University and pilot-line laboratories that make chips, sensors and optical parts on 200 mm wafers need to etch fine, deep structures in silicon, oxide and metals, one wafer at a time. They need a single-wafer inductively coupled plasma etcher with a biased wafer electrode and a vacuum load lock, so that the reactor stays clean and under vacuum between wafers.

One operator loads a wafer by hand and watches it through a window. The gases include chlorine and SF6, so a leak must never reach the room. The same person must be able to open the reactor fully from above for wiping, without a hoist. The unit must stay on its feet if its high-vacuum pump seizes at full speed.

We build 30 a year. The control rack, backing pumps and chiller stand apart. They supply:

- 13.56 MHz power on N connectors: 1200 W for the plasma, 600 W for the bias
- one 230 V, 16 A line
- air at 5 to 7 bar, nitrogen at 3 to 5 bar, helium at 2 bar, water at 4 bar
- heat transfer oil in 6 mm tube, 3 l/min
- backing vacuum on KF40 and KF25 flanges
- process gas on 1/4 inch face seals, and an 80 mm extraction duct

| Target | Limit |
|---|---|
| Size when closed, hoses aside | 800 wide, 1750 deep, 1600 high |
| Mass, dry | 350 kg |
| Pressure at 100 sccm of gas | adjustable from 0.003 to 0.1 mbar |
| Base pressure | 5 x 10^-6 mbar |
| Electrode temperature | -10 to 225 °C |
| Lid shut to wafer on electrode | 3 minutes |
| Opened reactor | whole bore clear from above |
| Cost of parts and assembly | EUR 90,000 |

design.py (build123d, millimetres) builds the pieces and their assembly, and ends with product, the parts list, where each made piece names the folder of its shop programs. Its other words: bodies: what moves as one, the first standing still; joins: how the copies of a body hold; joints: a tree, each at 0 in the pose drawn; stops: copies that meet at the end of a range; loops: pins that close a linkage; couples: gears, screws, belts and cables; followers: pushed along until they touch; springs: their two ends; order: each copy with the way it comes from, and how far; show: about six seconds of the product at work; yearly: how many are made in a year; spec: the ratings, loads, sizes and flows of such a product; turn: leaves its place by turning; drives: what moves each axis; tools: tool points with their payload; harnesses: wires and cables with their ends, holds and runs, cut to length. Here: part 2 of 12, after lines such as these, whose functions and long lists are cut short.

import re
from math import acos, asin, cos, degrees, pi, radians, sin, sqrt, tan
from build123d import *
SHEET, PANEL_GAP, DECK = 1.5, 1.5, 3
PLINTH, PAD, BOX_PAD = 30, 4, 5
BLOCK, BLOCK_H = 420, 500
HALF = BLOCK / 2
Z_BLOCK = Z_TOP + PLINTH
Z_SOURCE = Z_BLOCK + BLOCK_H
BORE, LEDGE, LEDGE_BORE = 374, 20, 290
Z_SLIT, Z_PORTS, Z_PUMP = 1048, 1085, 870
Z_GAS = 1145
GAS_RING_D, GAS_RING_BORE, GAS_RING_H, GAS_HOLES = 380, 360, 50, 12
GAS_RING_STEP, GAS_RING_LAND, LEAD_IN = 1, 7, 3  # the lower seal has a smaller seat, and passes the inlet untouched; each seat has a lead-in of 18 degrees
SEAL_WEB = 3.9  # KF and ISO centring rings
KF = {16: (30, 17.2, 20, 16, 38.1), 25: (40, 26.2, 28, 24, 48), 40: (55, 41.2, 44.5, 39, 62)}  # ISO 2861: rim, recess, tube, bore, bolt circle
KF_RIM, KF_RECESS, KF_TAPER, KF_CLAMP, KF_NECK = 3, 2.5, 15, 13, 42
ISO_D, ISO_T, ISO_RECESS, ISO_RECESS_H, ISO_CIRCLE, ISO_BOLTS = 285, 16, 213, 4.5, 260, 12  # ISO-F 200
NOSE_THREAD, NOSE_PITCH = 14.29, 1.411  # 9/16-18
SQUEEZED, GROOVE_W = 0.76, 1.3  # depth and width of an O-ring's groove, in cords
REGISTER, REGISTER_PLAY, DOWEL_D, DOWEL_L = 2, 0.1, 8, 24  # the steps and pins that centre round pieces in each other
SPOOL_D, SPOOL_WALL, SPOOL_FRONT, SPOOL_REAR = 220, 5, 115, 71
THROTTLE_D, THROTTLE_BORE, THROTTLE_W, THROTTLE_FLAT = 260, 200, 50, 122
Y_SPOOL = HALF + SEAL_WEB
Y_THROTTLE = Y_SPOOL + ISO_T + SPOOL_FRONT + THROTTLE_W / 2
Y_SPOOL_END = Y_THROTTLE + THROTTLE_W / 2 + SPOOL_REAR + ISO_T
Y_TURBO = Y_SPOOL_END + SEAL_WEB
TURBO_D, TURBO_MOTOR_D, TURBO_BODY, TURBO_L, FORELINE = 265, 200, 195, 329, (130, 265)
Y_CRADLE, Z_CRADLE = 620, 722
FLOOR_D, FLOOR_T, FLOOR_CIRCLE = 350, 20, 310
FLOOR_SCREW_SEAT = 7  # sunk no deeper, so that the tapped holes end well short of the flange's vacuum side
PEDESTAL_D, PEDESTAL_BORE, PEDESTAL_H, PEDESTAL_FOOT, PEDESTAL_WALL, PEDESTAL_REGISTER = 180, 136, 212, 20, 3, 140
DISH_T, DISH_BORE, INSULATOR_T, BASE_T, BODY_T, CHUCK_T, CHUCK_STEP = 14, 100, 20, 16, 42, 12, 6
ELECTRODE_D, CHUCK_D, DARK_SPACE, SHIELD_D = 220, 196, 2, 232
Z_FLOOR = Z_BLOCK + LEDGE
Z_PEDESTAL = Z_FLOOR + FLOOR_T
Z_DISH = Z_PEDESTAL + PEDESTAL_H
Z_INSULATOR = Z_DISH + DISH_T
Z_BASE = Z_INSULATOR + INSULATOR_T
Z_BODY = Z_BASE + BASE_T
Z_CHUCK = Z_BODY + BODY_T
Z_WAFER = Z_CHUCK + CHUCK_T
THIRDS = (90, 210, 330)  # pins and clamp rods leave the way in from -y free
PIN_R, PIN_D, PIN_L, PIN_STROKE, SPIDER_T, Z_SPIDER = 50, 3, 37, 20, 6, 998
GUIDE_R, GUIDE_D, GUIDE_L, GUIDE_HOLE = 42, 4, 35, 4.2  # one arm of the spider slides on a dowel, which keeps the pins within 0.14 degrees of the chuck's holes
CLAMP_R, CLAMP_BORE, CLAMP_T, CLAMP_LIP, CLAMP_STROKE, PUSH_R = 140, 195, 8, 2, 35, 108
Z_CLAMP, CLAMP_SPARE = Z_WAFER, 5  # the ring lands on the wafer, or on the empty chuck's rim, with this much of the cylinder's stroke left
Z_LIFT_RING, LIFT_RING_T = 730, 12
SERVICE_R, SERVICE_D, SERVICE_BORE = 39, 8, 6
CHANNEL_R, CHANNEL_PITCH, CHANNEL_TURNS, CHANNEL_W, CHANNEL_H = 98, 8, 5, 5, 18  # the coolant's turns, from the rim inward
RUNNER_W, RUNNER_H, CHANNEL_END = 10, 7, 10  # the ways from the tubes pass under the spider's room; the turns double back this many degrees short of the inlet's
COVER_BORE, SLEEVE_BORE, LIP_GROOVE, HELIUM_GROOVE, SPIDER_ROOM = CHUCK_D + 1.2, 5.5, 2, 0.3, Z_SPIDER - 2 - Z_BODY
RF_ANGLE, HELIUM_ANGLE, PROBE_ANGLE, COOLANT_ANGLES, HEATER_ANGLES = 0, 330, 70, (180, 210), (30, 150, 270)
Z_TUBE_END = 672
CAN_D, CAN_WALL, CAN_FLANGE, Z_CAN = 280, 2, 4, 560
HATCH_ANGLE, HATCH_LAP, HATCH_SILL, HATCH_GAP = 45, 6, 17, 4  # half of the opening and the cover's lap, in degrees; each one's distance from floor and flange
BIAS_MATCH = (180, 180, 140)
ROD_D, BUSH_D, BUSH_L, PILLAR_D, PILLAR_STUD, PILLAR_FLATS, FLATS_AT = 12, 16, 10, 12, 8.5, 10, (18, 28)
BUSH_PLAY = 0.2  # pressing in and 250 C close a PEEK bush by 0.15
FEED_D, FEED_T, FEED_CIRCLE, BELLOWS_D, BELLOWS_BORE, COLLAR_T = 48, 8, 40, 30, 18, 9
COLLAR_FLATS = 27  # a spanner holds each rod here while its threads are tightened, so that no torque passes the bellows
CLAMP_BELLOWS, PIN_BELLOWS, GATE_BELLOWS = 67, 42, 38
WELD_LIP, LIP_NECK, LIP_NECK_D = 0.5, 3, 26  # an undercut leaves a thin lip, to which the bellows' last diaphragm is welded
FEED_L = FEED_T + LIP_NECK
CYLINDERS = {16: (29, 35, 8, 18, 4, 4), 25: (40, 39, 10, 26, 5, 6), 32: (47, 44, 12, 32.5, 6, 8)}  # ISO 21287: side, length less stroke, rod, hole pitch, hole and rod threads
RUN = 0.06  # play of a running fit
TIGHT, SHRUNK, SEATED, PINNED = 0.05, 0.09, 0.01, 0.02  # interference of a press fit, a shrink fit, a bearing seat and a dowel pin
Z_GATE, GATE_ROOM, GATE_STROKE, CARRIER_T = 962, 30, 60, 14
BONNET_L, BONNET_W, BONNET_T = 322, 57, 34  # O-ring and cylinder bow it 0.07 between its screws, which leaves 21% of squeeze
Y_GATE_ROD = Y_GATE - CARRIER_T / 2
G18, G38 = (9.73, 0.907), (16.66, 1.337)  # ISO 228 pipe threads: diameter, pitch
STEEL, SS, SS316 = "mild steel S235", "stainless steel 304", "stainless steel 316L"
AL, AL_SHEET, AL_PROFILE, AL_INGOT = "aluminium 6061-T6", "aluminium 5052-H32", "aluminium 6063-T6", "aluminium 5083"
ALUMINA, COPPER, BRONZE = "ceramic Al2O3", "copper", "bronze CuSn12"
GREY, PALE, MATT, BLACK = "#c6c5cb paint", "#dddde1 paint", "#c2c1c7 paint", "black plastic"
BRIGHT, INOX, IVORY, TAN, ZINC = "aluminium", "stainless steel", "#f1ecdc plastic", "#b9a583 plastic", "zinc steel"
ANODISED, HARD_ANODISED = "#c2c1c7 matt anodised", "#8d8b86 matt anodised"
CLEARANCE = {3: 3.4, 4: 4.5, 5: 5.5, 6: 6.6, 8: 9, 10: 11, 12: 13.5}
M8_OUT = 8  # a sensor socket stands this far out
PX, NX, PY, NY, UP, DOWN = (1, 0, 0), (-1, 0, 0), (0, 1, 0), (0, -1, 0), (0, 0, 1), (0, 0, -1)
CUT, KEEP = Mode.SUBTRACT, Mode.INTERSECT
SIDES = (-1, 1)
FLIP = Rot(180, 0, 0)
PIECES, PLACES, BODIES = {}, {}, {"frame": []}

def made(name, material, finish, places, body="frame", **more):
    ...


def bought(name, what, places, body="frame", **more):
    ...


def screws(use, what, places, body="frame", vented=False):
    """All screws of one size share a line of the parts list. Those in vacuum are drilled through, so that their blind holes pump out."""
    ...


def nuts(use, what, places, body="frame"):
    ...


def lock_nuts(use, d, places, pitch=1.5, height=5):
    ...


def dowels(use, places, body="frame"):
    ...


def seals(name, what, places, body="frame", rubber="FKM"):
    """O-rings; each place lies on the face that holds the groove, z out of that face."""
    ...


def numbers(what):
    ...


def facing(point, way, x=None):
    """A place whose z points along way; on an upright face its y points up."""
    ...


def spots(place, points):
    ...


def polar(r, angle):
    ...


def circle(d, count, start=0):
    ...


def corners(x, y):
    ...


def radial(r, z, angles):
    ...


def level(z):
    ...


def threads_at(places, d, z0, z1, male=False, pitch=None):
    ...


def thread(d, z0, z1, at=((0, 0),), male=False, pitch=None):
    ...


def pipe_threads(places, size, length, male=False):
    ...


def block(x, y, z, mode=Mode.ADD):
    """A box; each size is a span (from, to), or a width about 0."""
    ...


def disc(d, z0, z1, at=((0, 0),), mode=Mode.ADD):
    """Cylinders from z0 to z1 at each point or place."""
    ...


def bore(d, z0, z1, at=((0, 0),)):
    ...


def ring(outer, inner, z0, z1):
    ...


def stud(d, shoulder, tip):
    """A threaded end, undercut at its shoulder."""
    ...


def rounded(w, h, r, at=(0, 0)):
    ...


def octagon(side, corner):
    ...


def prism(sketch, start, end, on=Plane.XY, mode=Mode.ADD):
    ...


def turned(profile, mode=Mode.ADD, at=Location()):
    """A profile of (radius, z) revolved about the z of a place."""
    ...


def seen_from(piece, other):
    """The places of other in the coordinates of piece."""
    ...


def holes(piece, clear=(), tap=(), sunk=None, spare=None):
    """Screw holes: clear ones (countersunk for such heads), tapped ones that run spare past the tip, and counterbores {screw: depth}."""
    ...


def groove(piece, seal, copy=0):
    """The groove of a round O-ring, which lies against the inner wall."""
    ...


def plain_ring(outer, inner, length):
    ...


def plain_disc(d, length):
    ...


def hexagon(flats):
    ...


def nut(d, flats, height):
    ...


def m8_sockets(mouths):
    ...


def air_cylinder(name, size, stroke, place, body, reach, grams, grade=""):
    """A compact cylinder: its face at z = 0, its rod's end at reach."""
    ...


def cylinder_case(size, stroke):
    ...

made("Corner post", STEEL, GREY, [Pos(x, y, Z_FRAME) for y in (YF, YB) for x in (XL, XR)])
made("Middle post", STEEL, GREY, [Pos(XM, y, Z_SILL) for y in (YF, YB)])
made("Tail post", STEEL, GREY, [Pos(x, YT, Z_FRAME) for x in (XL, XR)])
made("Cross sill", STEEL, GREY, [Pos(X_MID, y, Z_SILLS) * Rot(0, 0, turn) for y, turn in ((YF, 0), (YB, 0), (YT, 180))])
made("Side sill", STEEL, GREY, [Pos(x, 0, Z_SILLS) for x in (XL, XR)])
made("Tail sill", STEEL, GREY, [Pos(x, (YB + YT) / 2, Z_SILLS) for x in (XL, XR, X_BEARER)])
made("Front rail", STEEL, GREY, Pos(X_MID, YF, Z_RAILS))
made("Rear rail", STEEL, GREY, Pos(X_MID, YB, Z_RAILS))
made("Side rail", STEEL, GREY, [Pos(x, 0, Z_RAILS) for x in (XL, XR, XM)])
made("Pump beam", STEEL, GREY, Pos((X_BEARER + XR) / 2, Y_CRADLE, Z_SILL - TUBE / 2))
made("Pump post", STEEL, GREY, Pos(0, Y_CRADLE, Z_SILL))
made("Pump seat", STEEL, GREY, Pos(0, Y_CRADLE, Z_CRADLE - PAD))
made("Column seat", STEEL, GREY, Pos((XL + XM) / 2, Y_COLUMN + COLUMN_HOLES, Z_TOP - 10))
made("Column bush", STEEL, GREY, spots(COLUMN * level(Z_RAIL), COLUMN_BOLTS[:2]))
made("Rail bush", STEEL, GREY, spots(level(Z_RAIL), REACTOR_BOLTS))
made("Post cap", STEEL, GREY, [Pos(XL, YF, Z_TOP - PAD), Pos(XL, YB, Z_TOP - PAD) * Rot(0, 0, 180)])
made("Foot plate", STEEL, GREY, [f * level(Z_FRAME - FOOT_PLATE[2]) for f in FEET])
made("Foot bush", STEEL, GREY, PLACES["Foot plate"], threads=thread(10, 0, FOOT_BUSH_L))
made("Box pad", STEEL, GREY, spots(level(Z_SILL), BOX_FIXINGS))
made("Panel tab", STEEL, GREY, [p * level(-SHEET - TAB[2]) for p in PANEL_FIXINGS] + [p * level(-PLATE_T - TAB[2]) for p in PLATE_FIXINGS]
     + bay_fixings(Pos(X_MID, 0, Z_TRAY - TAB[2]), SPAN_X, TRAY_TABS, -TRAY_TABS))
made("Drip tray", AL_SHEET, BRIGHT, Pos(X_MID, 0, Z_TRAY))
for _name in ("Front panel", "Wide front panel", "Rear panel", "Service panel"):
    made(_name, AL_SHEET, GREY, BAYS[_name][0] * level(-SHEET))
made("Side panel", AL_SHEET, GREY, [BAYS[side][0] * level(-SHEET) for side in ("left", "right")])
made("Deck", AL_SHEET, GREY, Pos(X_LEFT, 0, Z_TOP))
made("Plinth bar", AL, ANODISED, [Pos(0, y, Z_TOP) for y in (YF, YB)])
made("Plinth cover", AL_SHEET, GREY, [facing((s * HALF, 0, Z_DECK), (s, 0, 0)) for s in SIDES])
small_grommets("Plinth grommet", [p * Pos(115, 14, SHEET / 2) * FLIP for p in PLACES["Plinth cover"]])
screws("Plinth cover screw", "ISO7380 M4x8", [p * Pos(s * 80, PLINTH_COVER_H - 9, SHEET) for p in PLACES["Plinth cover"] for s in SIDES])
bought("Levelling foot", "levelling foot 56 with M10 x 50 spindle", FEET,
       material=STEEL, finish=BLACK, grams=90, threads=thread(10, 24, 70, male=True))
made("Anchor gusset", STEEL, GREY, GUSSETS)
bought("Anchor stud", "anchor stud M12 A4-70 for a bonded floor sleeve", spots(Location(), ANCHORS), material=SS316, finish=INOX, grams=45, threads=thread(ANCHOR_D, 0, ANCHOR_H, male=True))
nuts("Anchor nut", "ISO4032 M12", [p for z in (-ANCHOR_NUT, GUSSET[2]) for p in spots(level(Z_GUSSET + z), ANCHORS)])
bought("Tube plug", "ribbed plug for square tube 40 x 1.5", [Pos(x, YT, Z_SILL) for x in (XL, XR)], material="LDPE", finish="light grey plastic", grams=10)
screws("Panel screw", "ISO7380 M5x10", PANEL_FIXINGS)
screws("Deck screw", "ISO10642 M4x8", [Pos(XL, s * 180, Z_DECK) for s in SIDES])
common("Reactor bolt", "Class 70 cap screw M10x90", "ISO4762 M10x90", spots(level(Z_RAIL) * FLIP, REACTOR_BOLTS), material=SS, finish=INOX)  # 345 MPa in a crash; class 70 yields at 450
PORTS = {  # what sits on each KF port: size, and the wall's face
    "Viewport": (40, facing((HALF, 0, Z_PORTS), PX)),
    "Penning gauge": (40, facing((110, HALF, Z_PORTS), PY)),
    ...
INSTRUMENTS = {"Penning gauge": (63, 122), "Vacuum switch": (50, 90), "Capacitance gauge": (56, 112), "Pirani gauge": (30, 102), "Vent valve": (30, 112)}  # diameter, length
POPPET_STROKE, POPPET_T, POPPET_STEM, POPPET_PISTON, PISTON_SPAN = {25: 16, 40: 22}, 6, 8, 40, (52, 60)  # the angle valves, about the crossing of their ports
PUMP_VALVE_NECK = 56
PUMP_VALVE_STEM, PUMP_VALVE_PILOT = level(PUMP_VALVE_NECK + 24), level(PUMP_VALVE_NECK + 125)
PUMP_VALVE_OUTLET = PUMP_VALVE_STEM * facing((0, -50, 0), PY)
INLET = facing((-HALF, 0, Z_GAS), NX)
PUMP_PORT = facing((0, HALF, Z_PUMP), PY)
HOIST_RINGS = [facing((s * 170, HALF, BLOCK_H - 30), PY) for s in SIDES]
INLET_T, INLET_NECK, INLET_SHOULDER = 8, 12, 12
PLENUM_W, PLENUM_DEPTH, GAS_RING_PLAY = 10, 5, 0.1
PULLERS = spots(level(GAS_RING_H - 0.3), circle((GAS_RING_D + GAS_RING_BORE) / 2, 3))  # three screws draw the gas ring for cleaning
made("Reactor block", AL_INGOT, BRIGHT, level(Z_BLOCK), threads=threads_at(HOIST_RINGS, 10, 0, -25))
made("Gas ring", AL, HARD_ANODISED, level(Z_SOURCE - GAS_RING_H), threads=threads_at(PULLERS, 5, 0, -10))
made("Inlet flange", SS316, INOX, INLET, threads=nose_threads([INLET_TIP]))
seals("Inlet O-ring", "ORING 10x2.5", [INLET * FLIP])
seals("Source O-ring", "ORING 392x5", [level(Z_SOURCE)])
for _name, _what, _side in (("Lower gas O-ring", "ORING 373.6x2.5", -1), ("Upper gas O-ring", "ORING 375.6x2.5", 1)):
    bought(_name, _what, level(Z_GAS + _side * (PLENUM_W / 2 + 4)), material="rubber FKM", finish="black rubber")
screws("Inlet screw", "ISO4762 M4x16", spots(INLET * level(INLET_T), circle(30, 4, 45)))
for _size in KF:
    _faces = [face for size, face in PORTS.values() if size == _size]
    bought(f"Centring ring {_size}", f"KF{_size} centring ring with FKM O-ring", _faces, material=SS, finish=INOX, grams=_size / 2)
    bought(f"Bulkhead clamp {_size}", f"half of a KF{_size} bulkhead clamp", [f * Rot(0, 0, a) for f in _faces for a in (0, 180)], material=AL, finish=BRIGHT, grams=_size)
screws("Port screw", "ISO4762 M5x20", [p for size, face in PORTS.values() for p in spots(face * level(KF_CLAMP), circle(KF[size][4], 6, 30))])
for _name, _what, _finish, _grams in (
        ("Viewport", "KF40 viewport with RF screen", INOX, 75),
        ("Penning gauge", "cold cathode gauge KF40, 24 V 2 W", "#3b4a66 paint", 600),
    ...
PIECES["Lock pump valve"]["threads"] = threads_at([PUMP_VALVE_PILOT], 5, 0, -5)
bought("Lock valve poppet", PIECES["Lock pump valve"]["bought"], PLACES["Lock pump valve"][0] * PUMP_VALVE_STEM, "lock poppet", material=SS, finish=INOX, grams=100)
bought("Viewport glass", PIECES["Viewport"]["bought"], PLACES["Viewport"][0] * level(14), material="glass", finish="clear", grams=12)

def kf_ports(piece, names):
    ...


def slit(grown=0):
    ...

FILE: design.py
def gas_ring_seat():
    r, step, low = GAS_RING_D / 2, GAS_RING_STEP, BLOCK_H - GAS_RING_H
    return [(r - step, low), (r - step, low + GAS_RING_LAND), (r, low + GAS_RING_LAND + LEAD_IN), (r, BLOCK_H - LEAD_IN), (r + step, BLOCK_H)]


def make_reactor_block():
    port, inlet = ([level(-Z_BLOCK) * face] for face in (PUMP_PORT, INLET))
    with BuildPart() as p:
        block(BLOCK, BLOCK, (0, BLOCK_H))
        chamfer(p.edges(), 0.5)
        bore(BORE, LEDGE, BLOCK_H)
        bore(LEDGE_BORE, 0, LEDGE)
        turned([(0, BLOCK_H - GAS_RING_H), *gas_ring_seat(), (0, BLOCK_H)], CUT)
        lock_dowel_holes("Reactor block", LOCK_DOWEL + REGISTER_PLAY)
        bore(8, -CONE_STUD - 5, 0, seen_from("Reactor block", "Guide cone"))
        bore(DOWEL_D + 0.1, -1, DOWEL_L, seen_from("Reactor block", "Floor dowel"))
        groove("Reactor block", "Source O-ring")
        groove("Reactor block", "Floor O-ring")
        prism(Pos(0, Z_SLIT - Z_BLOCK) * slit(3), 0, HALF, Plane.XZ, CUT)
        bore(SPOOL_D - 2 * SPOOL_WALL, -HALF, 0, port)
        bore(ISO_RECESS, -ISO_RECESS_H, 0, port)  # ISO-F 200
        bore(4, -25, 0, inlet)
        bore(10, -25, 0, HOIST_RINGS)
        kf_ports("Reactor block", list(PORTS)[:4])
        holes("Reactor block", sunk={"Floor screw": 9}, tap=["Reactor bolt", "Spool screw", "Inlet screw", "Claw screw", "Brace screw", "Duct screw", "Skirt bar screw",
                                                             "Can screw", "Clip screw", "Plinth cover screw", "Water clip screw", "Earth screw", "Seat switch screw"])
    return p.part


def make_gas_ring():  # a plenum between two seals feeds a ring of fine holes
    r, z, cord = GAS_RING_D / 2 - GAS_RING_PLAY, Z_GAS - Z_SOURCE + GAS_RING_H, numbers(PIECES["Upper gas O-ring"]["bought"])[-1]
    seal_grooves = [(seen_from("Gas ring", seal)[0].position.Z, GROOVE_W * cord, SQUEEZED * cord - GAS_RING_PLAY + step)
                    for seal, step in (("Lower gas O-ring", GAS_RING_STEP), ("Upper gas O-ring", 0))]
    with BuildPart() as p:
        disc(2 * r, z, GAS_RING_H - 0.3)
        ring(2 * (r - GAS_RING_STEP), GAS_RING_BORE, 0, GAS_RING_H - 0.3)
        for middle, width, depth in [(z, PLENUM_W, PLENUM_DEPTH), *seal_grooves]:
            low, high = middle - width / 2, middle + width / 2
            turned([(r - depth, low), (r, low), (r, high), (r - depth, high)], CUT)
        bore(1, -1, 8, radial(GAS_RING_BORE / 2, z, [(k + 0.5) * 360 / GAS_HOLES for k in range(GAS_HOLES)]))
        bore(5, -13, 0, PULLERS)
    return p.part


def face_seal_nose(z):
    """The profile of a 1/4 inch male face seal, from its hexagon at z to its bore."""
    return [(NOSE_THREAD / 2, z), (NOSE_THREAD / 2, z + 10.9), (6.1, z + 10.9), (6.1, z + 15.3), (4.5, z + 15.3), (4.1, z + 15.7), (3.75, z + 15.7), (3.35, z + 15.3), (2.3, z + 15.3)]


def make_inlet_flange():
    with BuildPart() as p:
        turned([(2.3, 0), (20, 0), (20, INLET_T), (INLET_NECK / 2, INLET_T), (INLET_NECK / 2, INLET_SHOULDER), *face_seal_nose(INLET_SHOULDER)])  # face seal 1/4 male
        groove("Inlet flange", "Inlet O-ring")
        holes("Inlet flange", clear=["Inlet screw"])
    return p.part


def kf_flange(size, length, at=Location()):
    """An ISO 2861 flange with its tube, the face at z = 0."""
    rim, recess, tube, inner, _ = (d / 2 for d in KF[size])
    turned([(recess, 0), (rim, 0), (rim, KF_RIM), (tube, KF_RIM + (rim - tube) * tan(radians(KF_TAPER))), (tube, length),
            (inner, length), (inner, KF_RECESS), (recess, KF_RECESS)], at=at)


def centring_ring(outer, lip, inner):
    with BuildPart() as p:
        disc(outer, 0, SEAL_WEB)
        ring(lip, inner, -2, SEAL_WEB + 2)
    return p.part


def kf_ring(size):
    return centring_ring(KF[size][0] - 2, KF[size][1] - 0.2, KF[size][3] - 1)


def bulkhead_clamp(size):
    rim, _, tube, _, bolts = (d / 2 for d in KF[size])
    flank = [(r, SEAL_WEB + KF_RIM + (rim - r) * tan(radians(KF_TAPER))) for r in (tube + 1, rim + 0.3)]
    with BuildPart() as p:
        turned([*flank, (rim + 0.3, 0), (bolts + 6.5, 0), (bolts + 6.5, KF_CLAMP), (tube + 1, KF_CLAMP)])
        block(100, (-50, 0.5), 40, CUT)
        bore(CLEARANCE[5], 0, KF_CLAMP, circle(2 * bolts, 6, 30))
    return p.part


def make_centring_ring_16():
    return kf_ring(16)


def make_centring_ring_25():
    return kf_ring(25)


def make_centring_ring_40():
    return kf_ring(40)


def make_bulkhead_clamp_16():
    return bulkhead_clamp(16)


def make_bulkhead_clamp_25():
    return bulkhead_clamp(25)


def make_bulkhead_clamp_40():
    return bulkhead_clamp(40)


def instrument(name, socket=True):
    d, length = INSTRUMENTS[name]
    with BuildPart() as p:
        kf_flange(PORTS[name][0], KF_NECK)
        turned([(0, KF_NECK), (d / 2, KF_NECK, 2), (d / 2, length, 2), (0, length)])
        if socket:
            m8_sockets([level(length + M8_OUT)])
        else:
            bore(6, length - 12, length)  # push-in for hose 6
    return p.part


def make_penning_gauge():
    return instrument("Penning gauge")


def make_capacitance_gauge():
    return instrument("Capacitance gauge")


def make_pirani_gauge():
    return instrument("Pirani gauge")


def make_vent_valve():
    return instrument("Vent valve", socket=False)


def make_viewport():
    with BuildPart() as p:
        kf_flange(40, 21)
    return p.part


def make_viewport_glass():
    return plain_disc(KF[40][3], 4)


def make_vacuum_switch():
    return instrument("Vacuum switch")


def valve_seat(size):
    return -KF[size][3] / 2 - 2


def angle_valve_ways(size, stem, side):
    """From the port under the seat to the one at the side, and the actuator's bore."""
    way, (low, high) = KF[size][3], PISTON_SPAN
    bore(way, -ANGLE_40, 0, [stem])
    bore(way, 0, (stem.position - side.position).length, [side])
    bore(way + 13, valve_seat(size), -valve_seat(size), [stem])
    bore(POPPET_STEM, 0, low, [stem])
    bore(POPPET_PISTON, low - 2, high + POPPET_STROKE[size], [stem])


def poppet(size):
    """Air lifts it, and the actuator's spring shuts it."""
    with BuildPart() as p:
        disc(KF[size][3] + 7, valve_seat(size), valve_seat(size) + POPPET_T)
        disc(POPPET_STEM - RUN, valve_seat(size), PISTON_SPAN[0])
        disc(POPPET_PISTON - RUN, *PISTON_SPAN)
    return p.part


def make_lock_valve_poppet():
    return poppet(25)


def make_lock_pump_valve():
    with BuildPart() as p:
        kf_flange(25, PUMP_VALVE_NECK)
        prism(rounded(48, 48, 6), PUMP_VALVE_NECK, PUMP_VALVE_NECK + 60)
        disc(54, -65, 0, [PUMP_VALVE_PILOT])
        bore(5, -5, 0, [PUMP_VALVE_PILOT])
        kf_flange(25, 26, PUMP_VALVE_OUTLET)
        angle_valve_ways(25, PUMP_VALVE_STEM, PUMP_VALVE_OUTLET)
    return p.part


# ======================================================================== Throttle and turbo pump
THROTTLE = Pos(0, Y_THROTTLE, Z_PUMP)
ISO_HOLES = circle(ISO_CIRCLE, ISO_BOLTS, 15)
THROTTLE_SEAL_D, SHAFT_SEAL_T, THROTTLE_MOTOR_L = 22, 7, 110
FAR_BUSH, DRIVE_D, DRIVE_FLAT = THROTTLE_BORE / 2 + 1, 8, 3
TURBO_SOCKET = facing((0, -TURBO_MOTOR_D / 2 - 15, TURBO_BODY + 30), NY)
TURBO_WATER = [facing((x, -TURBO_MOTOR_D / 2 - 8, TURBO_L - 25), NY) for x in (45, 15)]
TURBO_PURGE = facing((TURBO_MOTOR_D / 2 + 4, 0, FORELINE[1]), PX, DOWN)
SPOOL_SOCKET = SPOOL_D + 0.3
TURBO_BLADES, TURBO_HUB, TURBO_SHAFT, TURBO_SHAFT_END = 18, 90, 40, 250
ROTOR_ROWS, STATOR_ROWS = ((22, 45), (60, 35), (91, 25), (115, 15)), ((42, -40), (76, -30), (104, -20))  # depth under the inlet, blade angle
DRAG_D, DRAG_WALL, DRAG_GAP, DRAG_SPAN = 168, 4, 4, (124, 215)  # the drag stage's drum


def pump_line(y, way=PY):
    return facing((0, y, Z_PUMP), way)


made("Spool flange", AL, BRIGHT, [pump_line(Y_SPOOL), pump_line(Y_SPOOL_END, NY)])
made("Front spool tube", AL, BRIGHT, pump_line(Y_SPOOL + ISO_T - REGISTER))
made("Rear spool tube", AL, BRIGHT, pump_line(Y_THROTTLE + THROTTLE_W / 2 - REGISTER))
made("Throttle ring", AL, BRIGHT, THROTTLE)
made("Throttle shaft", SS316, INOX, THROTTLE, "throttle")
made("Throttle disc", AL, BRIGHT, pump_line(Y_THROTTLE), "throttle")
THROTTLE_BUSHES = [THROTTLE * level(SHAFT_SEAL_T - THROTTLE_FLAT), THROTTLE * level(FAR_BUSH)]
made("Pump cradle", AL, BRIGHT, Pos(0, Y_CRADLE, Z_CRADLE))
bought("Throttle seal", "rotary shaft seal 12 x 22 x 7 FKM", THROTTLE * level(-THROTTLE_FLAT), material="rubber FKM", finish="black rubber", grams=5)
_what = "stepper gear motor 24 V 1.5 A with encoder, planetary gearbox 10:1, hollow output"
bought("Throttle motor", _what, THROTTLE * level(-THROTTLE_FLAT), material=AL, finish="#30343b paint", grams=850)
bought("Throttle motor output", _what, THROTTLE * level(-THROTTLE_FLAT), "throttle", material=SS, finish=INOX, grams=28)
bought("ISO centring ring", "ISO 200 centring ring with FKM O-ring and outer ring", [pump_line(HALF), pump_line(Y_SPOOL_END)], material=AL, finish=BRIGHT, grams=130)
_what = "turbomolecular pump 1360 l/s ISO-F 200, magnetic bearings, water-cooled, with its drive, 230 V 650 W"
bought("Turbo pump", _what, pump_line(Y_TURBO), material=SS, finish=INOX, grams=25000, threads=pipe_threads([TURBO_PURGE], G18, 8))
bought("Turbo rotor", _what, pump_line(Y_TURBO), "rotor", material=AL, finish=BRIGHT, grams=5000)
screws("Spool screw", "ISO4762 M10x35", spots(pump_line(Y_SPOOL + ISO_T), ISO_HOLES))
screws("Turbo bolt", "ISO4762 M10x50", spots(pump_line(Y_SPOOL_END - ISO_T, NY), ISO_HOLES))
nuts("Turbo nut", "ISO4032 M10", spots(pump_line(Y_TURBO + ISO_T), ISO_HOLES))
screws("Disc screw", "ISO7380 M4x8", spots(pump_line(Y_THROTTLE + 3), [(0, y) for y in (-65, 0, 65)]), "throttle")
screws("Throttle motor screw", "ISO4762 M4x16", spots(THROTTLE * level(-THROTTLE_FLAT - 8) * FLIP, corners(33, 18)))
screws("Cradle screw", "ISO4762 M6x16", spots(Pos(0, Y_CRADLE, Z_CRADLE - PAD) * FLIP, [(s * 42, 0) for s in SIDES]))


def make_spool_flange():
    with BuildPart() as p:
        ring(ISO_D, SPOOL_D - 2 * SPOOL_WALL, 0, ISO_T)  # ISO-F 200
        bore(ISO_RECESS, 0, ISO_RECESS_H)
        bore(SPOOL_SOCKET, ISO_T - REGISTER, ISO_T)
        bore(CLEARANCE[10], 0, ISO_T, ISO_HOLES)
    return p.part


def make_front_spool_tube():
    return plain_ring(SPOOL_D, SPOOL_D - 2 * SPOOL_WALL, SPOOL_FRONT + 2 * REGISTER)


def make_rear_spool_tube():
    return plain_ring(SPOOL_D, SPOOL_D - 2 * SPOOL_WALL, SPOOL_REAR + 2 * REGISTER)


def make_throttle_ring():
    axis = [Rot(90, 0, 0)]
    with BuildPart() as p:
        disc(THROTTLE_D, -THROTTLE_W / 2, THROTTLE_W / 2, axis)
        bore(THROTTLE_BORE, -THROTTLE_W / 2, THROTTLE_W / 2, axis)
        for s in SIDES:
            bore(SPOOL_SOCKET, s * (THROTTLE_W / 2 - REGISTER), s * THROTTLE_W / 2, axis)
        block(THROTTLE_D, THROTTLE_W, (-THROTTLE_D, -THROTTLE_FLAT), CUT)
        bore(BUSH_D, -THROTTLE_FLAT, FAR_BUSH + BUSH_L)
        bore(THROTTLE_SEAL_D, -THROTTLE_FLAT, SHAFT_SEAL_T - THROTTLE_FLAT)
        holes("Throttle ring", tap=["Throttle motor screw"])
    return p.part


def make_throttle_shaft():
    with BuildPart() as p:
        disc(ROD_D, -THROTTLE_FLAT, THROTTLE_BORE / 2 + BUSH_L + 0.8)
        turned([(0, -2), (ROD_D / 2 - 0.8, -2), (ROD_D / 2, 0), (0, 0)], at=level(-THROTTLE_FLAT))  # the seal comes last, over this lead-in
        disc(DRIVE_D, -THROTTLE_FLAT - 20, -THROTTLE_FLAT - 2)
        block(10, (DRIVE_FLAT, 5), (-THROTTLE_FLAT - 20, -THROTTLE_FLAT - 2), CUT)  # driving flat
        block(ROD_D, (0, ROD_D), THROTTLE_BORE, CUT)  # seat of the disc
        holes("Throttle shaft", tap=["Disc screw"])
    return p.part


def make_throttle_disc():
    with BuildPart() as p:
        disc(THROTTLE_BORE - 1, 0, 3)
        holes("Throttle disc", clear=["Disc screw"])
    return p.part


def make_guide_bush():  # shut in at both ends, whatever becomes of its press fit
    return plain_ring(BUSH_D + TIGHT, ROD_D + BUSH_PLAY, BUSH_L)


def make_throttle_seal():
    return plain_ring(THROTTLE_SEAL_D, ROD_D, SHAFT_SEAL_T)


def make_throttle_motor():
    with BuildPart() as p:
        prism(rounded(80, THROTTLE_W, 5), -8, 0)
        disc(THROTTLE_W, -50, -8)
        prism(octagon(56, 6), -THROTTLE_MOTOR_L, -50)
        ring(12, 9, -THROTTLE_MOTOR_L - 12, -THROTTLE_MOTOR_L)  # M12 socket
        bore(16 + RUN, -24, 0)
        holes("Throttle motor", clear=["Throttle motor screw"])
    return p.part


def make_throttle_motor_output():
    with BuildPart() as p:
        disc(16, -24, -2)
        bore(DRIVE_D, -21, -2)
        block(6, (DRIVE_FLAT, 5), (-21, -2))
    return p.part


def make_iso_centring_ring():
    return centring_ring(240, ISO_RECESS - 0.3, 208)


def blade_rows(rows, root, tip):
    with Locations(*[Rot(0, 0, 360 * k / TURBO_BLADES) * Pos((root + tip) / 2, 0, z) * Rot(angle, 0, 0) for z, angle in rows for k in range(TURBO_BLADES)]):
        Box(tip - root, 22, 2)


def make_turbo_pump():
    r, motor, outlet = TURBO_D / 2, TURBO_MOTOR_D / 2, facing((-FORELINE[0], 0, FORELINE[1]), PX)
    drag, deck, exhaust = DRAG_D / 2 + DRAG_GAP, DRAG_SPAN[0] + 14, FORELINE[1] + 22
    with BuildPart() as p:
        turned([(ISO_RECESS / 2, 0), (ISO_D / 2, 0), (ISO_D / 2, ISO_T), (114, ISO_T), (114, 46), (r, 60), (r, TURBO_BODY - 12), (r - 12, TURBO_BODY),
                (motor, TURBO_BODY), (motor, TURBO_L, 5), (0, TURBO_L), (0, deck), (60, deck), (60, exhaust), (drag, exhaust), (drag, deck), (ISO_RECESS / 2, deck)])  # ISO-F 200
        bore(TURBO_SHAFT, deck, TURBO_SHAFT_END)
        blade_rows(STATOR_ROWS, TURBO_HUB / 2 + 3, ISO_RECESS / 2 + 1)
        bore(CLEARANCE[10], 0, ISO_T, ISO_HOLES)
        kf_flange(40, 35, outlet)
        bore(KF[40][3], 0, 55, [outlet])
        disc(14, -30, 0, TURBO_WATER)  # cooling water, push-in for hose 6
        bore(6, -12, 0, TURBO_WATER)
        disc(22, -10, 0, [TURBO_PURGE])  # sealing gas keeps chlorine from motor and bearings
        bore(G18[0], -8, 0, [TURBO_PURGE])
        bore(2, -20, 0, [TURBO_PURGE])
        disc(23, -20, 0, [TURBO_SOCKET])  # M23 socket
        bore(19, -2, 0, [TURBO_SOCKET])
    return p.part


def make_turbo_rotor():
    with BuildPart() as p:
        disc(DRAG_D, *DRAG_SPAN)
        bore(DRAG_D - 2 * DRAG_WALL, DRAG_SPAN[0] + 10, DRAG_SPAN[1])
        disc(TURBO_SHAFT - RUN, DRAG_SPAN[0], TURBO_SHAFT_END)
        disc(TURBO_HUB, 12, DRAG_SPAN[0])
        blade_rows(ROTOR_ROWS, TURBO_HUB / 2 - 3, ISO_RECESS / 2 - 2)
    return p.part


def make_nut_m10():
    return nut(10, 16, 8.4)


def make_pump_cradle():  # its sole is faced at fitting, until it just bears
    with BuildPart() as p:
        block(140, 20, (0, 30))
        bore(TURBO_D, -10, 10, [level(Z_PUMP - Z_CRADLE) * Rot(90, 0, 0)])
        holes("Pump cradle", tap=["Cradle screw"])
    return p.part


# ======================================================================== Bellows feedthroughs
Z_BONNET = Z_GATE - BONNET_T
FEEDS = [Pos(0, -PUSH_R, Z_FLOOR), Pos(0, PUSH_R, Z_FLOOR), level(Z_BASE), Pos(0, Y_GATE_ROD, Z_BONNET)]  # clamp (two), pins, gate

made("Bellows flange", SS316, INOX, [f * level(-FEED_T) for f in FEEDS])
made("Guide bush", "PEEK", TAN, FEEDS + THROTTLE_BUSHES)
made("Clamp bellows", SS316, INOX, [f * level(-FEED_L - CLAMP_BELLOWS) for f in FEEDS[:2]])
made("Pin bellows", SS316, INOX, FEEDS[2] * level(-FEED_L - PIN_BELLOWS))
made("Gate bellows", SS316, INOX, FEEDS[3] * level(-FEED_L - GATE_BELLOWS))
seals("Bellows O-ring", "ORING 22x2.5", FEEDS, rubber="FFKM")  # the electrode reaches 250 C
screws("Bellows screw", "ISO4762 M4x16", [p for f in FEEDS for p in spots(f * level(-FEED_T) * FLIP, circle(FEED_CIRCLE, 4, 45))])


def weld_lip(z, way):
    disc(LIP_NECK_D, z, z + way * LIP_NECK)
    disc(BELLOWS_D, z + way * (LIP_NECK - WELD_LIP), z + way * LIP_NECK)


def make_bellows_flange():
    with BuildPart() as p:
        disc(FEED_D, 0, FEED_T)
        weld_lip(0, -1)
        bore(ROD_D + 2, -LIP_NECK, FEED_T)
        groove("Bellows flange", "Bellows O-ring")
        holes("Bellows flange", clear=["Bellows screw"])
    return p.part


def make_clamp_bellows():
    return plain_ring(BELLOWS_D, BELLOWS_BORE, CLAMP_BELLOWS)


def make_pin_bellows():
    return plain_ring(BELLOWS_D, BELLOWS_BORE, PIN_BELLOWS)


def make_gate_bellows():
    return plain_ring(BELLOWS_D, BELLOWS_BORE, GATE_BELLOWS)


def bellows_rod(length):
    """A rod with the collar that closes its bellows."""
    disc(BELLOWS_D, 0, COLLAR_T - LIP_NECK)
    for s in SIDES:
        block((s * COLLAR_FLATS / 2, s * BELLOWS_D), BELLOWS_D, (0, COLLAR_T - LIP_NECK), CUT)  # spanner flats
    weld_lip(COLLAR_T - LIP_NECK, 1)
    disc(ROD_D, COLLAR_T, length)


def pillar(length):
    with BuildPart() as p:
        disc(PILLAR_D, 0, length)
        stud(6, length, length + PILLAR_STUD)
        bore(6, 0, 14)
        for s in SIDES:
            block((s * PILLAR_FLATS / 2, s * PILLAR_D), PILLAR_D, FLATS_AT, CUT)  # spanner flats
    return p.part


# ======================================================================== Electrode, clamp and pins
Z_PUSH = Z_FLOOR - FEED_L - CLAMP_BELLOWS - COLLAR_T
Z_PIN_ROD = Z_BASE - FEED_L - PIN_BELLOWS - COLLAR_T
YOKE_T, BAR_T, COUPLING_L, PILLAR_R = 12, 6, 30, 58
Z_COUPLING = Z_PIN_ROD - COUPLING_L
PIN_REACH, ROD_STUD, COUPLING_STUD = 14, 14, 10
Z_PIN_BAR = Z_COUPLING - PIN_REACH
PILLARS = [(0, s * PILLAR_R) for s in SIDES]
PUSH_RODS = [(0, s * PUSH_R) for s in SIDES]
PINS, CLAMP_RODS = [polar(PIN_R, a) for a in THIRDS], [polar(CLAMP_R, a) for a in THIRDS]
COOLANT, HEATERS = [polar(SERVICE_R, a) for a in COOLANT_ANGLES], [polar(SERVICE_R, a) for a in HEATER_ANGLES]
RF_FEED, HELIUM, PROBE = ([polar(SERVICE_R, a)] for a in (RF_ANGLE, HELIUM_ANGLE, PROBE_ANGLE))
ELECTRODE_BOLTS = circle(120, 6)
# Air and O-rings push the electrode off with 4.2 kN; six spring stacks hold it with 9 kN, hot or cold, through steel and alumina only.
# The chiller's oil, good for 300 C, always flows, 3 l/min at 25 K under the set point. The channel's 0.11 m2 pass 25 W/K, so the heaters give 625 W
# and fall back by what the plasma brings. At 250 C they give 200 W more, which quartz ring and pedestal pass to the reactor.
SLEEVE_D, SLEEVE_HOLE, SLEEVE_L, SLEEVE_FLANGE, STACK_D, STACK_H, STACK_PLY, STACK_WASHER = 8.6, 9, DISH_T + 12, 4, 15, 3, 1.4, 1.2
Z_STACK = Z_DISH - SLEEVE_FLANGE - STACK_WASHER - STACK_H
CAN_H = Z_BLOCK - Z_CAN - 2 * CAN_FLANGE
Z_ROD_FOOT = Z_LIFT_RING + LIFT_RING_T
SOCKET, RF_ROD_L, PIN_PILLAR_L = 6, Z_BASE - Z_CAN + 20, Z_DISH - Z_PIN_BAR - BAR_T
HEATER_D, HEATER_L, HEATER_BEAD, PROBE_D, PROBE_HOLE, PROBE_L = 10, 50, 6, 3, 3.1, 75
KEEPERS, CUT_OUT, CUT_OUT_H = [polar(SERVICE_R, a + 14) for a in HEATER_ANGLES], Pos(*polar(SERVICE_R, 105), Z_BASE) * FLIP, 14
FILTER, FILTER_SIZE, FILTER_NECKS, FILTER_NECK_L = Pos(47, 88, Z_CAN + CAN_FLANGE), (54, 52, 36), [(s * 15, 18) for s in SIDES], 12
BIAS_JACK, BIAS_SOCKET = facing((74, 70, -BIAS_MATCH[2]), DOWN), facing((-BIAS_MATCH[0] / 2 - M8_OUT, 60, 20 - BIAS_MATCH[2]), NX)
N_THREAD, N_PITCH, N_PLUG_L = 15.88, 1.058, 38  # N connector

made("Floor flange", AL, BRIGHT, level(Z_FLOOR))
made("Pedestal", AL, BRIGHT, level(Z_PEDESTAL))
made("Dish", AL, BRIGHT, level(Z_DISH), threads=thread(6, 0, PILLAR_STUD + 2, PILLARS))
made("Insulator", "quartz glass", "clear", level(Z_INSULATOR))
made("Electrode base", AL, BRIGHT, level(Z_BASE), threads=thread(6, 0, 12, RF_FEED + PROBE))
made("Electrode body", AL, BRIGHT, level(Z_BODY))
made("Chuck plate", AL, HARD_ANODISED, level(Z_CHUCK))
made("Cover ring", ALUMINA, IVORY, level(Z_WAFER - CHUCK_STEP))
made("Dark space shield", AL, HARD_ANODISED, level(Z_DISH))
made("Insulating sleeve", ALUMINA, IVORY, spots(level(Z_DISH), ELECTRODE_BOLTS))
bought("Disc spring stack", "four disc springs 15 x 5.2 x 0.7 of Inconel 718, two by two, 3.9 high when free, under a flat washer", spots(level(Z_STACK), ELECTRODE_BOLTS), material="nickel alloy 625", finish=INOX, grams=5)
made("Service tube", AL, BRIGHT, spots(level(Z_TUBE_END), COOLANT + HELIUM))
made("RF rod", COPPER, "silver", spots(level(Z_BASE - RF_ROD_L), RF_FEED), threads=thread(6, RF_ROD_L, RF_ROD_L + 9, male=True))
bought("Lip seal", "helium lip seal FFKM 187 x 2", level(Z_WAFER - LIP_GROOVE), material="rubber FFKM", finish="black rubber", grams=4)
bought("Cartridge heater", "cartridge heater 10 x 50, 230 V 400 W", spots(level(Z_BASE), HEATERS), material=SS, finish=INOX, grams=22)
bought("Thermocouple", "sheathed thermocouple type K 3 x 75", spots(level(Z_BASE + HEATER_L - PROBE_L), PROBE), material=SS, finish=INOX, grams=3)

bought("Probe gland", "compression fitting for a probe of 3, thread 6", spots(level(Z_BASE), PROBE)[0] * FLIP, material=SS, finish=INOX, grams=6, threads=thread(6, 0, -7, male=True))
bought("Thermal cut-out", "ceramic thermal cut-out 280 C, 230 V 10 A, with threaded stud", CUT_OUT, material="ceramic steatite", finish=IVORY, grams=9, threads=thread(4, 0, -6, male=True))
bought("Keeper washer", "large washer 4.3 x 12 x 1", [p * FLIP for p in spots(level(Z_BASE), KEEPERS)], material=SS, finish=INOX, grams=1)
screws("Keeper screw", "ISO4762 M4x10", [p * level(1) for p in PLACES["Keeper washer"]])
seals("Floor O-ring", "ORING 330x5", [level(Z_FLOOR)])  # lies in the block's ledge before the electrode is lowered onto it
seals("Pedestal O-ring", "ORING 165x3.5", [level(Z_PEDESTAL)])
seals("Insulator O-ring", "ORING 160x3.5", [level(Z_INSULATOR), level(Z_BASE) * FLIP], rubber="FFKM")
seals("Chuck O-ring", "ORING 188x3", [level(Z_CHUCK)], rubber="FFKM")
screws("Floor screw", "ISO4762 M8x25", spots(level(Z_BLOCK + FLOOR_SCREW_SEAT) * FLIP, circle(FLOOR_CIRCLE, 8, 22.5)))
dowels("Floor dowel", spots(level(Z_FLOOR - DOWEL_L / 2), circle(FLOOR_CIRCLE, 2)))
screws("Pedestal screw", "ISO4762 M6x20", spots(level(Z_FLOOR + 11.5) * FLIP, circle(150, 6)))
screws("Electrode screw", "ISO4762 M5x50", spots(level(Z_STACK) * FLIP, ELECTRODE_BOLTS))
screws("Chuck screw", "ISO10642 M4x12", spots(level(Z_WAFER - CHUCK_STEP), circle(208, 6)), vented=True)
screws("Shield screw", "ISO7380 M4x10", radial(SHIELD_D / 2, Z_DISH + (DISH_T + REGISTER) / 2, HEATER_ANGLES), vented=True)

made("Pin rod", SS316, INOX, level(Z_PIN_ROD), "pins", threads=thread(6, 0, -ROD_STUD, male=True))
made("Pin coupling", "PEEK", TAN, level(Z_COUPLING), "pins", threads=thread(6, COUPLING_L, COUPLING_L - ROD_STUD - 3) + thread(4, 0, -COUPLING_STUD, male=True))
made("Pin spider", SS316, INOX, level(Z_SPIDER), "pins")
bought("Spider guide", f"ISO2338 {GUIDE_D}x{GUIDE_L}", Pos(*polar(GUIDE_R, THIRDS[0]), Z_SPIDER + SPIDER_T + PIN_STROKE - GUIDE_L), material=SS, finish=INOX)
made("Lift pin", ALUMINA, IVORY, spots(level(Z_WAFER - 1 - PIN_L), PINS), "pins")
made("Pin pillar", SS, INOX, spots(level(Z_PIN_BAR + BAR_T), PILLARS), threads=thread(6, PIN_PILLAR_L, PIN_PILLAR_L + PILLAR_STUD, male=True))
made("Pin cylinder bar", AL, BRIGHT, level(Z_PIN_BAR))
air_cylinder("Pin", 16, PIN_STROKE, level(Z_PIN_BAR), "pins", PIN_REACH, 130, " and a through rod, for 150 C")  # the pedestal is at 125 C round it when the electrode is at 250
screws("Spider screw", "ISO10642 M4x12", level(Z_SPIDER + SPIDER_T), "pins", vented=True)
screws("Pin bar screw", "ISO4762 M6x16", spots(level(Z_PIN_BAR) * FLIP, PILLARS))
screws("Pin cylinder screw", "ISO4762 M4x16", spots(level(Z_PIN_BAR + BAR_T), corners(9, 9)))

made("Push rod", SS316, INOX, spots(level(Z_PUSH), PUSH_RODS), "clamp")
made("Clamp yoke", AL, BRIGHT, level(Z_PUSH - YOKE_T), "clamp")
made("Lift ring", AL, HARD_ANODISED, level(Z_LIFT_RING), "clamp")
made("Clamp rod", AL, HARD_ANODISED, spots(level(Z_ROD_FOOT), CLAMP_RODS), "clamp")
made("Clamp ring", ALUMINA, IVORY, level(Z_CLAMP), "clamp")
made("Screw cap", ALUMINA, IVORY, spots(level(Z_CLAMP + CLAMP_T), CLAMP_RODS), "clamp")
made("Clamp cylinder bar", SS, INOX, level(Z_FLOOR - BAR_T))
air_cylinder("Clamp", 25, CLAMP_STROKE + CLAMP_SPARE, level(Z_FLOOR) * Rot(0, 180, 0), "clamp", Z_FLOOR - Z_PUSH, 290)
screws("Yoke screw", "ISO4762 M6x20", spots(level(Z_PUSH - YOKE_T) * FLIP, [*PUSH_RODS, (0, 0)]), "clamp")
screws("Lift ring screw", "ISO4762 M5x20", spots(level(Z_ROD_FOOT), PUSH_RODS), "clamp", vented=True)
screws("Rod foot screw", "ISO4762 M5x20", spots(level(Z_LIFT_RING) * FLIP, [(x, -y) for x, y in CLAMP_RODS]), "clamp", vented=True)
screws("Clamp screw", "ISO4762 M4x16", spots(level(Z_CLAMP + CLAMP_T), CLAMP_RODS), "clamp", vented=True)
screws("Clamp bar screw", "ISO4762 M5x16", spots(level(Z_FLOOR - BAR_T) * FLIP, corners(12, 75)))
screws("Clamp cylinder screw", "ISO4762 M5x16", spots(level(Z_FLOOR - BAR_T) * FLIP, corners(13, 13)))

made("Can flange", AL_SHEET, BRIGHT, level(Z_BLOCK - CAN_FLANGE))
made("Can shell", AL_SHEET, BRIGHT, level(Z_CAN + CAN_FLANGE))
made("Can floor", AL_SHEET, BRIGHT, level(Z_CAN))
made("Can hatch", AL_SHEET, BRIGHT, level(Z_CAN + CAN_FLANGE + HATCH_GAP))
bought("Bias matching unit", "automatic RF matching unit 13.56 MHz 600 W, 24 V", level(Z_CAN), material=AL, finish=MATT, grams=3500,
       threads=threads_at([BIAS_JACK], N_THREAD, 9, 17, True, N_PITCH))
bought("RF filter", "feed-through filter 13.56 MHz for a 230 V 6 A line and a thermocouple", FILTER, material=AL, finish=MATT, grams=190,
       threads=thread(16, 0, -FILTER_NECK_L, FILTER_NECKS, male=True, pitch=1.5))
lock_nuts("RF filter nut", 16, spots(FILTER * level(-CAN_FLANGE - 5), FILTER_NECKS))
bought("Bias plug", "N plug for RG393", level(Z_CAN) * BIAS_JACK * level(10), material="brass", finish="chrome", grams=35, threads=thread(N_THREAD, 0, 7, pitch=N_PITCH))
screws("Can screw", "ISO4762 M5x16", spots(level(Z_BLOCK - CAN_FLANGE) * FLIP, circle(FLOOR_CIRCLE, 4, 45)))
screws("Hatch screw", "ISO7380 M3x6", [p for z in (10, CAN_H - 10) for p in radial(CAN_D / 2 + SHEET, Z_CAN + CAN_FLANGE + z, (-HATCH_ANGLE, 0, HATCH_ANGLE))])
screws("Bias unit screw", "ISO4762 M4x10", spots(level(Z_CAN - 3) * FLIP, corners(100, 60)))


def make_floor_flange():
    with BuildPart() as p:
        ring(FLOOR_D, PEDESTAL_BORE, 0, FLOOR_T)
        bore(PEDESTAL_REGISTER, FLOOR_T - REGISTER - 0.5, FLOOR_T)
        bore(DOWEL_D, 0, DOWEL_L + 2, seen_from("Floor flange", "Floor dowel"))
        bore(BUSH_D, 0, BUSH_L, PUSH_RODS)
        bore(ROD_D + 2, 0, FLOOR_T, PUSH_RODS)
        groove("Floor flange", "Pedestal O-ring")
        holes("Floor flange", sunk={"Pedestal screw": 12}, tap=["Floor screw", "Bellows screw", "Clamp bar screw"])
    return p.part


def make_pedestal():
    r, foot, step, top = PEDESTAL_D / 2, PEDESTAL_BORE / 2, (PEDESTAL_REGISTER - REGISTER_PLAY) / 2, PEDESTAL_H + REGISTER
    with BuildPart() as p:
        turned([(foot, -REGISTER), (step, -REGISTER), (step, 0), (r, 0), (r, top), (r - PEDESTAL_WALL, top), (r - PEDESTAL_WALL, PEDESTAL_FOOT, 2), (foot, PEDESTAL_FOOT)])
        holes("Pedestal", tap=["Pedestal screw"])
    return p.part


def make_dish():
    with BuildPart() as p:
        disc(ELECTRODE_D + 2 * DARK_SPACE - 0.2, REGISTER, DISH_T)
        ring(PEDESTAL_D - 2 * PEDESTAL_WALL - REGISTER_PLAY, DISH_BORE, 0, DISH_T)
        bore(SLEEVE_HOLE, 0, DISH_T, ELECTRODE_BOLTS)
        bore(6, 0, PILLAR_STUD + 3, PILLARS)
        groove("Dish", "Insulator O-ring")
        holes("Dish", tap=["Shield screw"])
    return p.part


def make_insulator():
    with BuildPart() as p:
        ring(ELECTRODE_D, DISH_BORE, 0, INSULATOR_T)
        bore(SLEEVE_HOLE, 0, INSULATOR_T, ELECTRODE_BOLTS)
    return p.part


def make_insulating_sleeve():
    with BuildPart() as p:
        disc(STACK_D, -SLEEVE_FLANGE, 0)
        ring(SLEEVE_D, SLEEVE_BORE, -SLEEVE_FLANGE, SLEEVE_L)
    return p.part


def make_disc_spring_stack():
    eye, rim, cone = 2.6, STACK_D / 2, STACK_H / 2 - STACK_PLY
    with BuildPart() as p:
        turned([(eye, 0), (eye + 1.5, 0), (rim, cone), (rim, STACK_H - cone), (eye + 1.5, STACK_H), (eye, STACK_H), (eye, STACK_H - STACK_PLY), (rim - 1.5, STACK_H / 2), (eye, STACK_PLY)])
        ring(STACK_D, 2 * eye, STACK_H, STACK_H + STACK_WASHER)
    return p.part


def make_electrode_base():
    with BuildPart() as p:
        ring(ELECTRODE_D, ROD_D + 2, 0, BASE_T)
        bore(BUSH_D, 0, BUSH_L)
        bore(SERVICE_D + 0.05, 0, SOCKET, COOLANT + HELIUM)
        bore(SERVICE_BORE, 0, BASE_T, COOLANT + HELIUM)
        bore(6, 0, 12, RF_FEED + PROBE)
        bore(HEATER_D, 0, BASE_T, HEATERS)
        bore(PROBE_HOLE, 0, BASE_T, PROBE)
        bore(4, -9, 0, seen_from("Electrode base", "Thermal cut-out"))
        groove("Electrode base", "Insulator O-ring", 1)
        holes("Electrode base", tap=["Electrode screw", "Bellows screw", "Keeper screw"])
    return p.part


def star(hub, width):
    """Three arms from a hub to the pins."""
    with BuildSketch() as s:
        Circle(hub / 2)
        for x, y in PINS:
            SlotCenterPoint((x / 2, y / 2), (x, y), width)
    return s.sketch


def make_electrode_body():
    first, last = COOLANT_ANGLES
    radii = [CHANNEL_R - k * CHANNEL_PITCH for k in range(CHANNEL_TURNS)]
    ends = [first, *[first + CHANNEL_END - 360, first - CHANNEL_END] * (CHANNEL_TURNS // 2), last - 360]
    with BuildPart() as p:
        ring(ELECTRODE_D, ROD_D + 2, 0, BODY_T)
        with BuildSketch():  # the coolant's channel, closed by the brazed base
            for r, start, finish in zip(radii, ends, ends[1:]):
                with BuildLine(mode=Mode.PRIVATE) as run:
                    CenterArc((0, 0), r, min(start, finish), abs(finish - start))
                SlotArc(run.edge(), CHANNEL_W)
            for r, a in zip(radii, ends[1:-1]):
                with Locations(polar(r - CHANNEL_PITCH / 2, a)):
                    Rectangle(CHANNEL_PITCH, CHANNEL_W, rotation=a)
        extrude(amount=CHANNEL_H, mode=CUT)
        with BuildSketch():
            for r, a in zip((radii[0], radii[-1]), COOLANT_ANGLES):
                reach = r - RUNNER_W / 2 + 2
                SlotCenterPoint(polar((SERVICE_R + reach) / 2, a), polar(reach, a), RUNNER_W)
        extrude(amount=RUNNER_H, mode=CUT)
        bore(GUIDE_D - PINNED, -1, GUIDE_L, seen_from("Electrode body", "Spider guide"))
        prism(star(30, 12), SPIDER_ROOM, BODY_T, mode=CUT)  # the spider's room, filled with helium
        bore(4, 0, BODY_T, HELIUM)
        bore(HEATER_D, 0, HEATER_L + 0.6 - BASE_T, HEATERS)
        bore(PROBE_HOLE, 0, HEATER_L - BASE_T, PROBE)
        groove("Electrode body", "Chuck O-ring")
        holes("Electrode body", tap=["Chuck screw"])
    return p.part


def make_chuck_plate():
    with BuildPart() as p:
        disc(ELECTRODE_D, 0, CHUCK_T - CHUCK_STEP)
        disc(CHUCK_D, 0, CHUCK_T)  # wafer chuck 200
        turned([(93, CHUCK_T - LIP_GROOVE), (96, CHUCK_T - LIP_GROOVE), (96, CHUCK_T), (93, CHUCK_T)], CUT)  # for the lip seal
        turned([(PIN_R - 1, CHUCK_T - HELIUM_GROOVE), (PIN_R + 1, CHUCK_T - HELIUM_GROOVE), (PIN_R + 1, CHUCK_T), (PIN_R - 1, CHUCK_T)], CUT)  # spreads the helium
        bore(PIN_D + 0.4, 0, CHUCK_T, PINS)
        bore(1.5, 0, CHUCK_T, [polar(PIN_R, a + 5) for a in THIRDS])  # helium
        holes("Chuck plate", clear=["Chuck screw"])
    return p.part


def make_lip_seal():
    with BuildPart() as p:
        turned([(93, 0), (96, 0), (96, 1), (94, 2.4), (93.5, 2.4), (94.8, 1), (93, 1)])
    return p.part


def make_cover_ring():
    return plain_ring(SHIELD_D, COVER_BORE, CHUCK_STEP - 0.5)


def make_dark_space_shield():
    with BuildPart() as p:
        ring(SHIELD_D, ELECTRODE_D + 2 * DARK_SPACE, 0, Z_WAFER - CHUCK_STEP - 1 - Z_DISH)
        holes("Dark space shield", clear=["Shield screw"])
    return p.part


def make_service_tube():
    return plain_ring(SERVICE_D, SERVICE_BORE, Z_BASE + SOCKET - Z_TUBE_END)


def make_rf_rod():
    with BuildPart() as p:
        disc(10, 0, RF_ROD_L)
        stud(6, RF_ROD_L, RF_ROD_L + 9)
    return p.part


def make_cartridge_heater():
    with BuildPart() as p:
        disc(HEATER_D - 0.04, 0, HEATER_L)
        disc(6, -HEATER_BEAD, 0)
    return p.part


def make_keeper_washer():
    return plain_ring(12, 4.3, 1)


def make_thermal_cut_out():
    with BuildPart() as p:
        disc(4, -6, 0)
        prism(hexagon(17), 0, 3)
        disc(16, 3, CUT_OUT_H)
    return p.part


def make_thermocouple():
    return plain_disc(PROBE_D, PROBE_L)


def make_probe_gland():
    with BuildPart() as p:
        disc(6, -7, 16)
        for z in (0, 9):
            prism(hexagon(10), z, z + 7)
        bore(PROBE_D, -7, 16)
    return p.part


def make_pin_rod():
    with BuildPart() as p:
        bellows_rod(Z_SPIDER - Z_PIN_ROD)
        stud(6, 0, -ROD_STUD)
        holes("Pin rod", tap=["Spider screw"])
    return p.part


def make_pin_coupling():
    with BuildPart() as p:
        disc(14, 0, COUPLING_L)
        stud(4, 0, -COUPLING_STUD)
        bore(6, COUPLING_L - ROD_STUD - 3, COUPLING_L)
    return p.part


def make_pin_spider():
    with BuildPart() as p:
        prism(star(22, 8), 0, SPIDER_T)
        bore(PIN_D + 0.05, 0, SPIDER_T, seen_from("Pin spider", "Lift pin"))
        bore(GUIDE_HOLE, 0, GUIDE_L, seen_from("Pin spider", "Spider guide"))
        holes("Pin spider", clear=["Spider screw"])
    return p.part


def make_lift_pin():
    with BuildPart() as p:
        turned([(0, 0), (PIN_D / 2, 0), (PIN_D / 2, PIN_L, 0.5), (0, PIN_L)])
    return p.part


def make_pin_pillar():
    return pillar(PIN_PILLAR_L)


def cylinder_bar(piece, width, length, rod, fixings):
    with BuildPart() as p:
        prism(rounded(width, length, 4), 0, BAR_T)
        bore(rod + 2, 0, BAR_T)
        holes(piece, clear=fixings)
    return p.part


def make_pin_cylinder_bar():
    return cylinder_bar("Pin cylinder bar", 30, 2 * PILLAR_R + 14, CYLINDERS[16][2], ["Pin bar screw", "Pin cylinder screw"])


def make_pin_cylinder():
    case, (_, length, rod, *_) = cylinder_case(16, PIN_STROKE), CYLINDERS[16]
    with BuildPart() as p:
        add(case)
        bore(rod + RUN, -length - PIN_STROKE, 0)
    return p.part
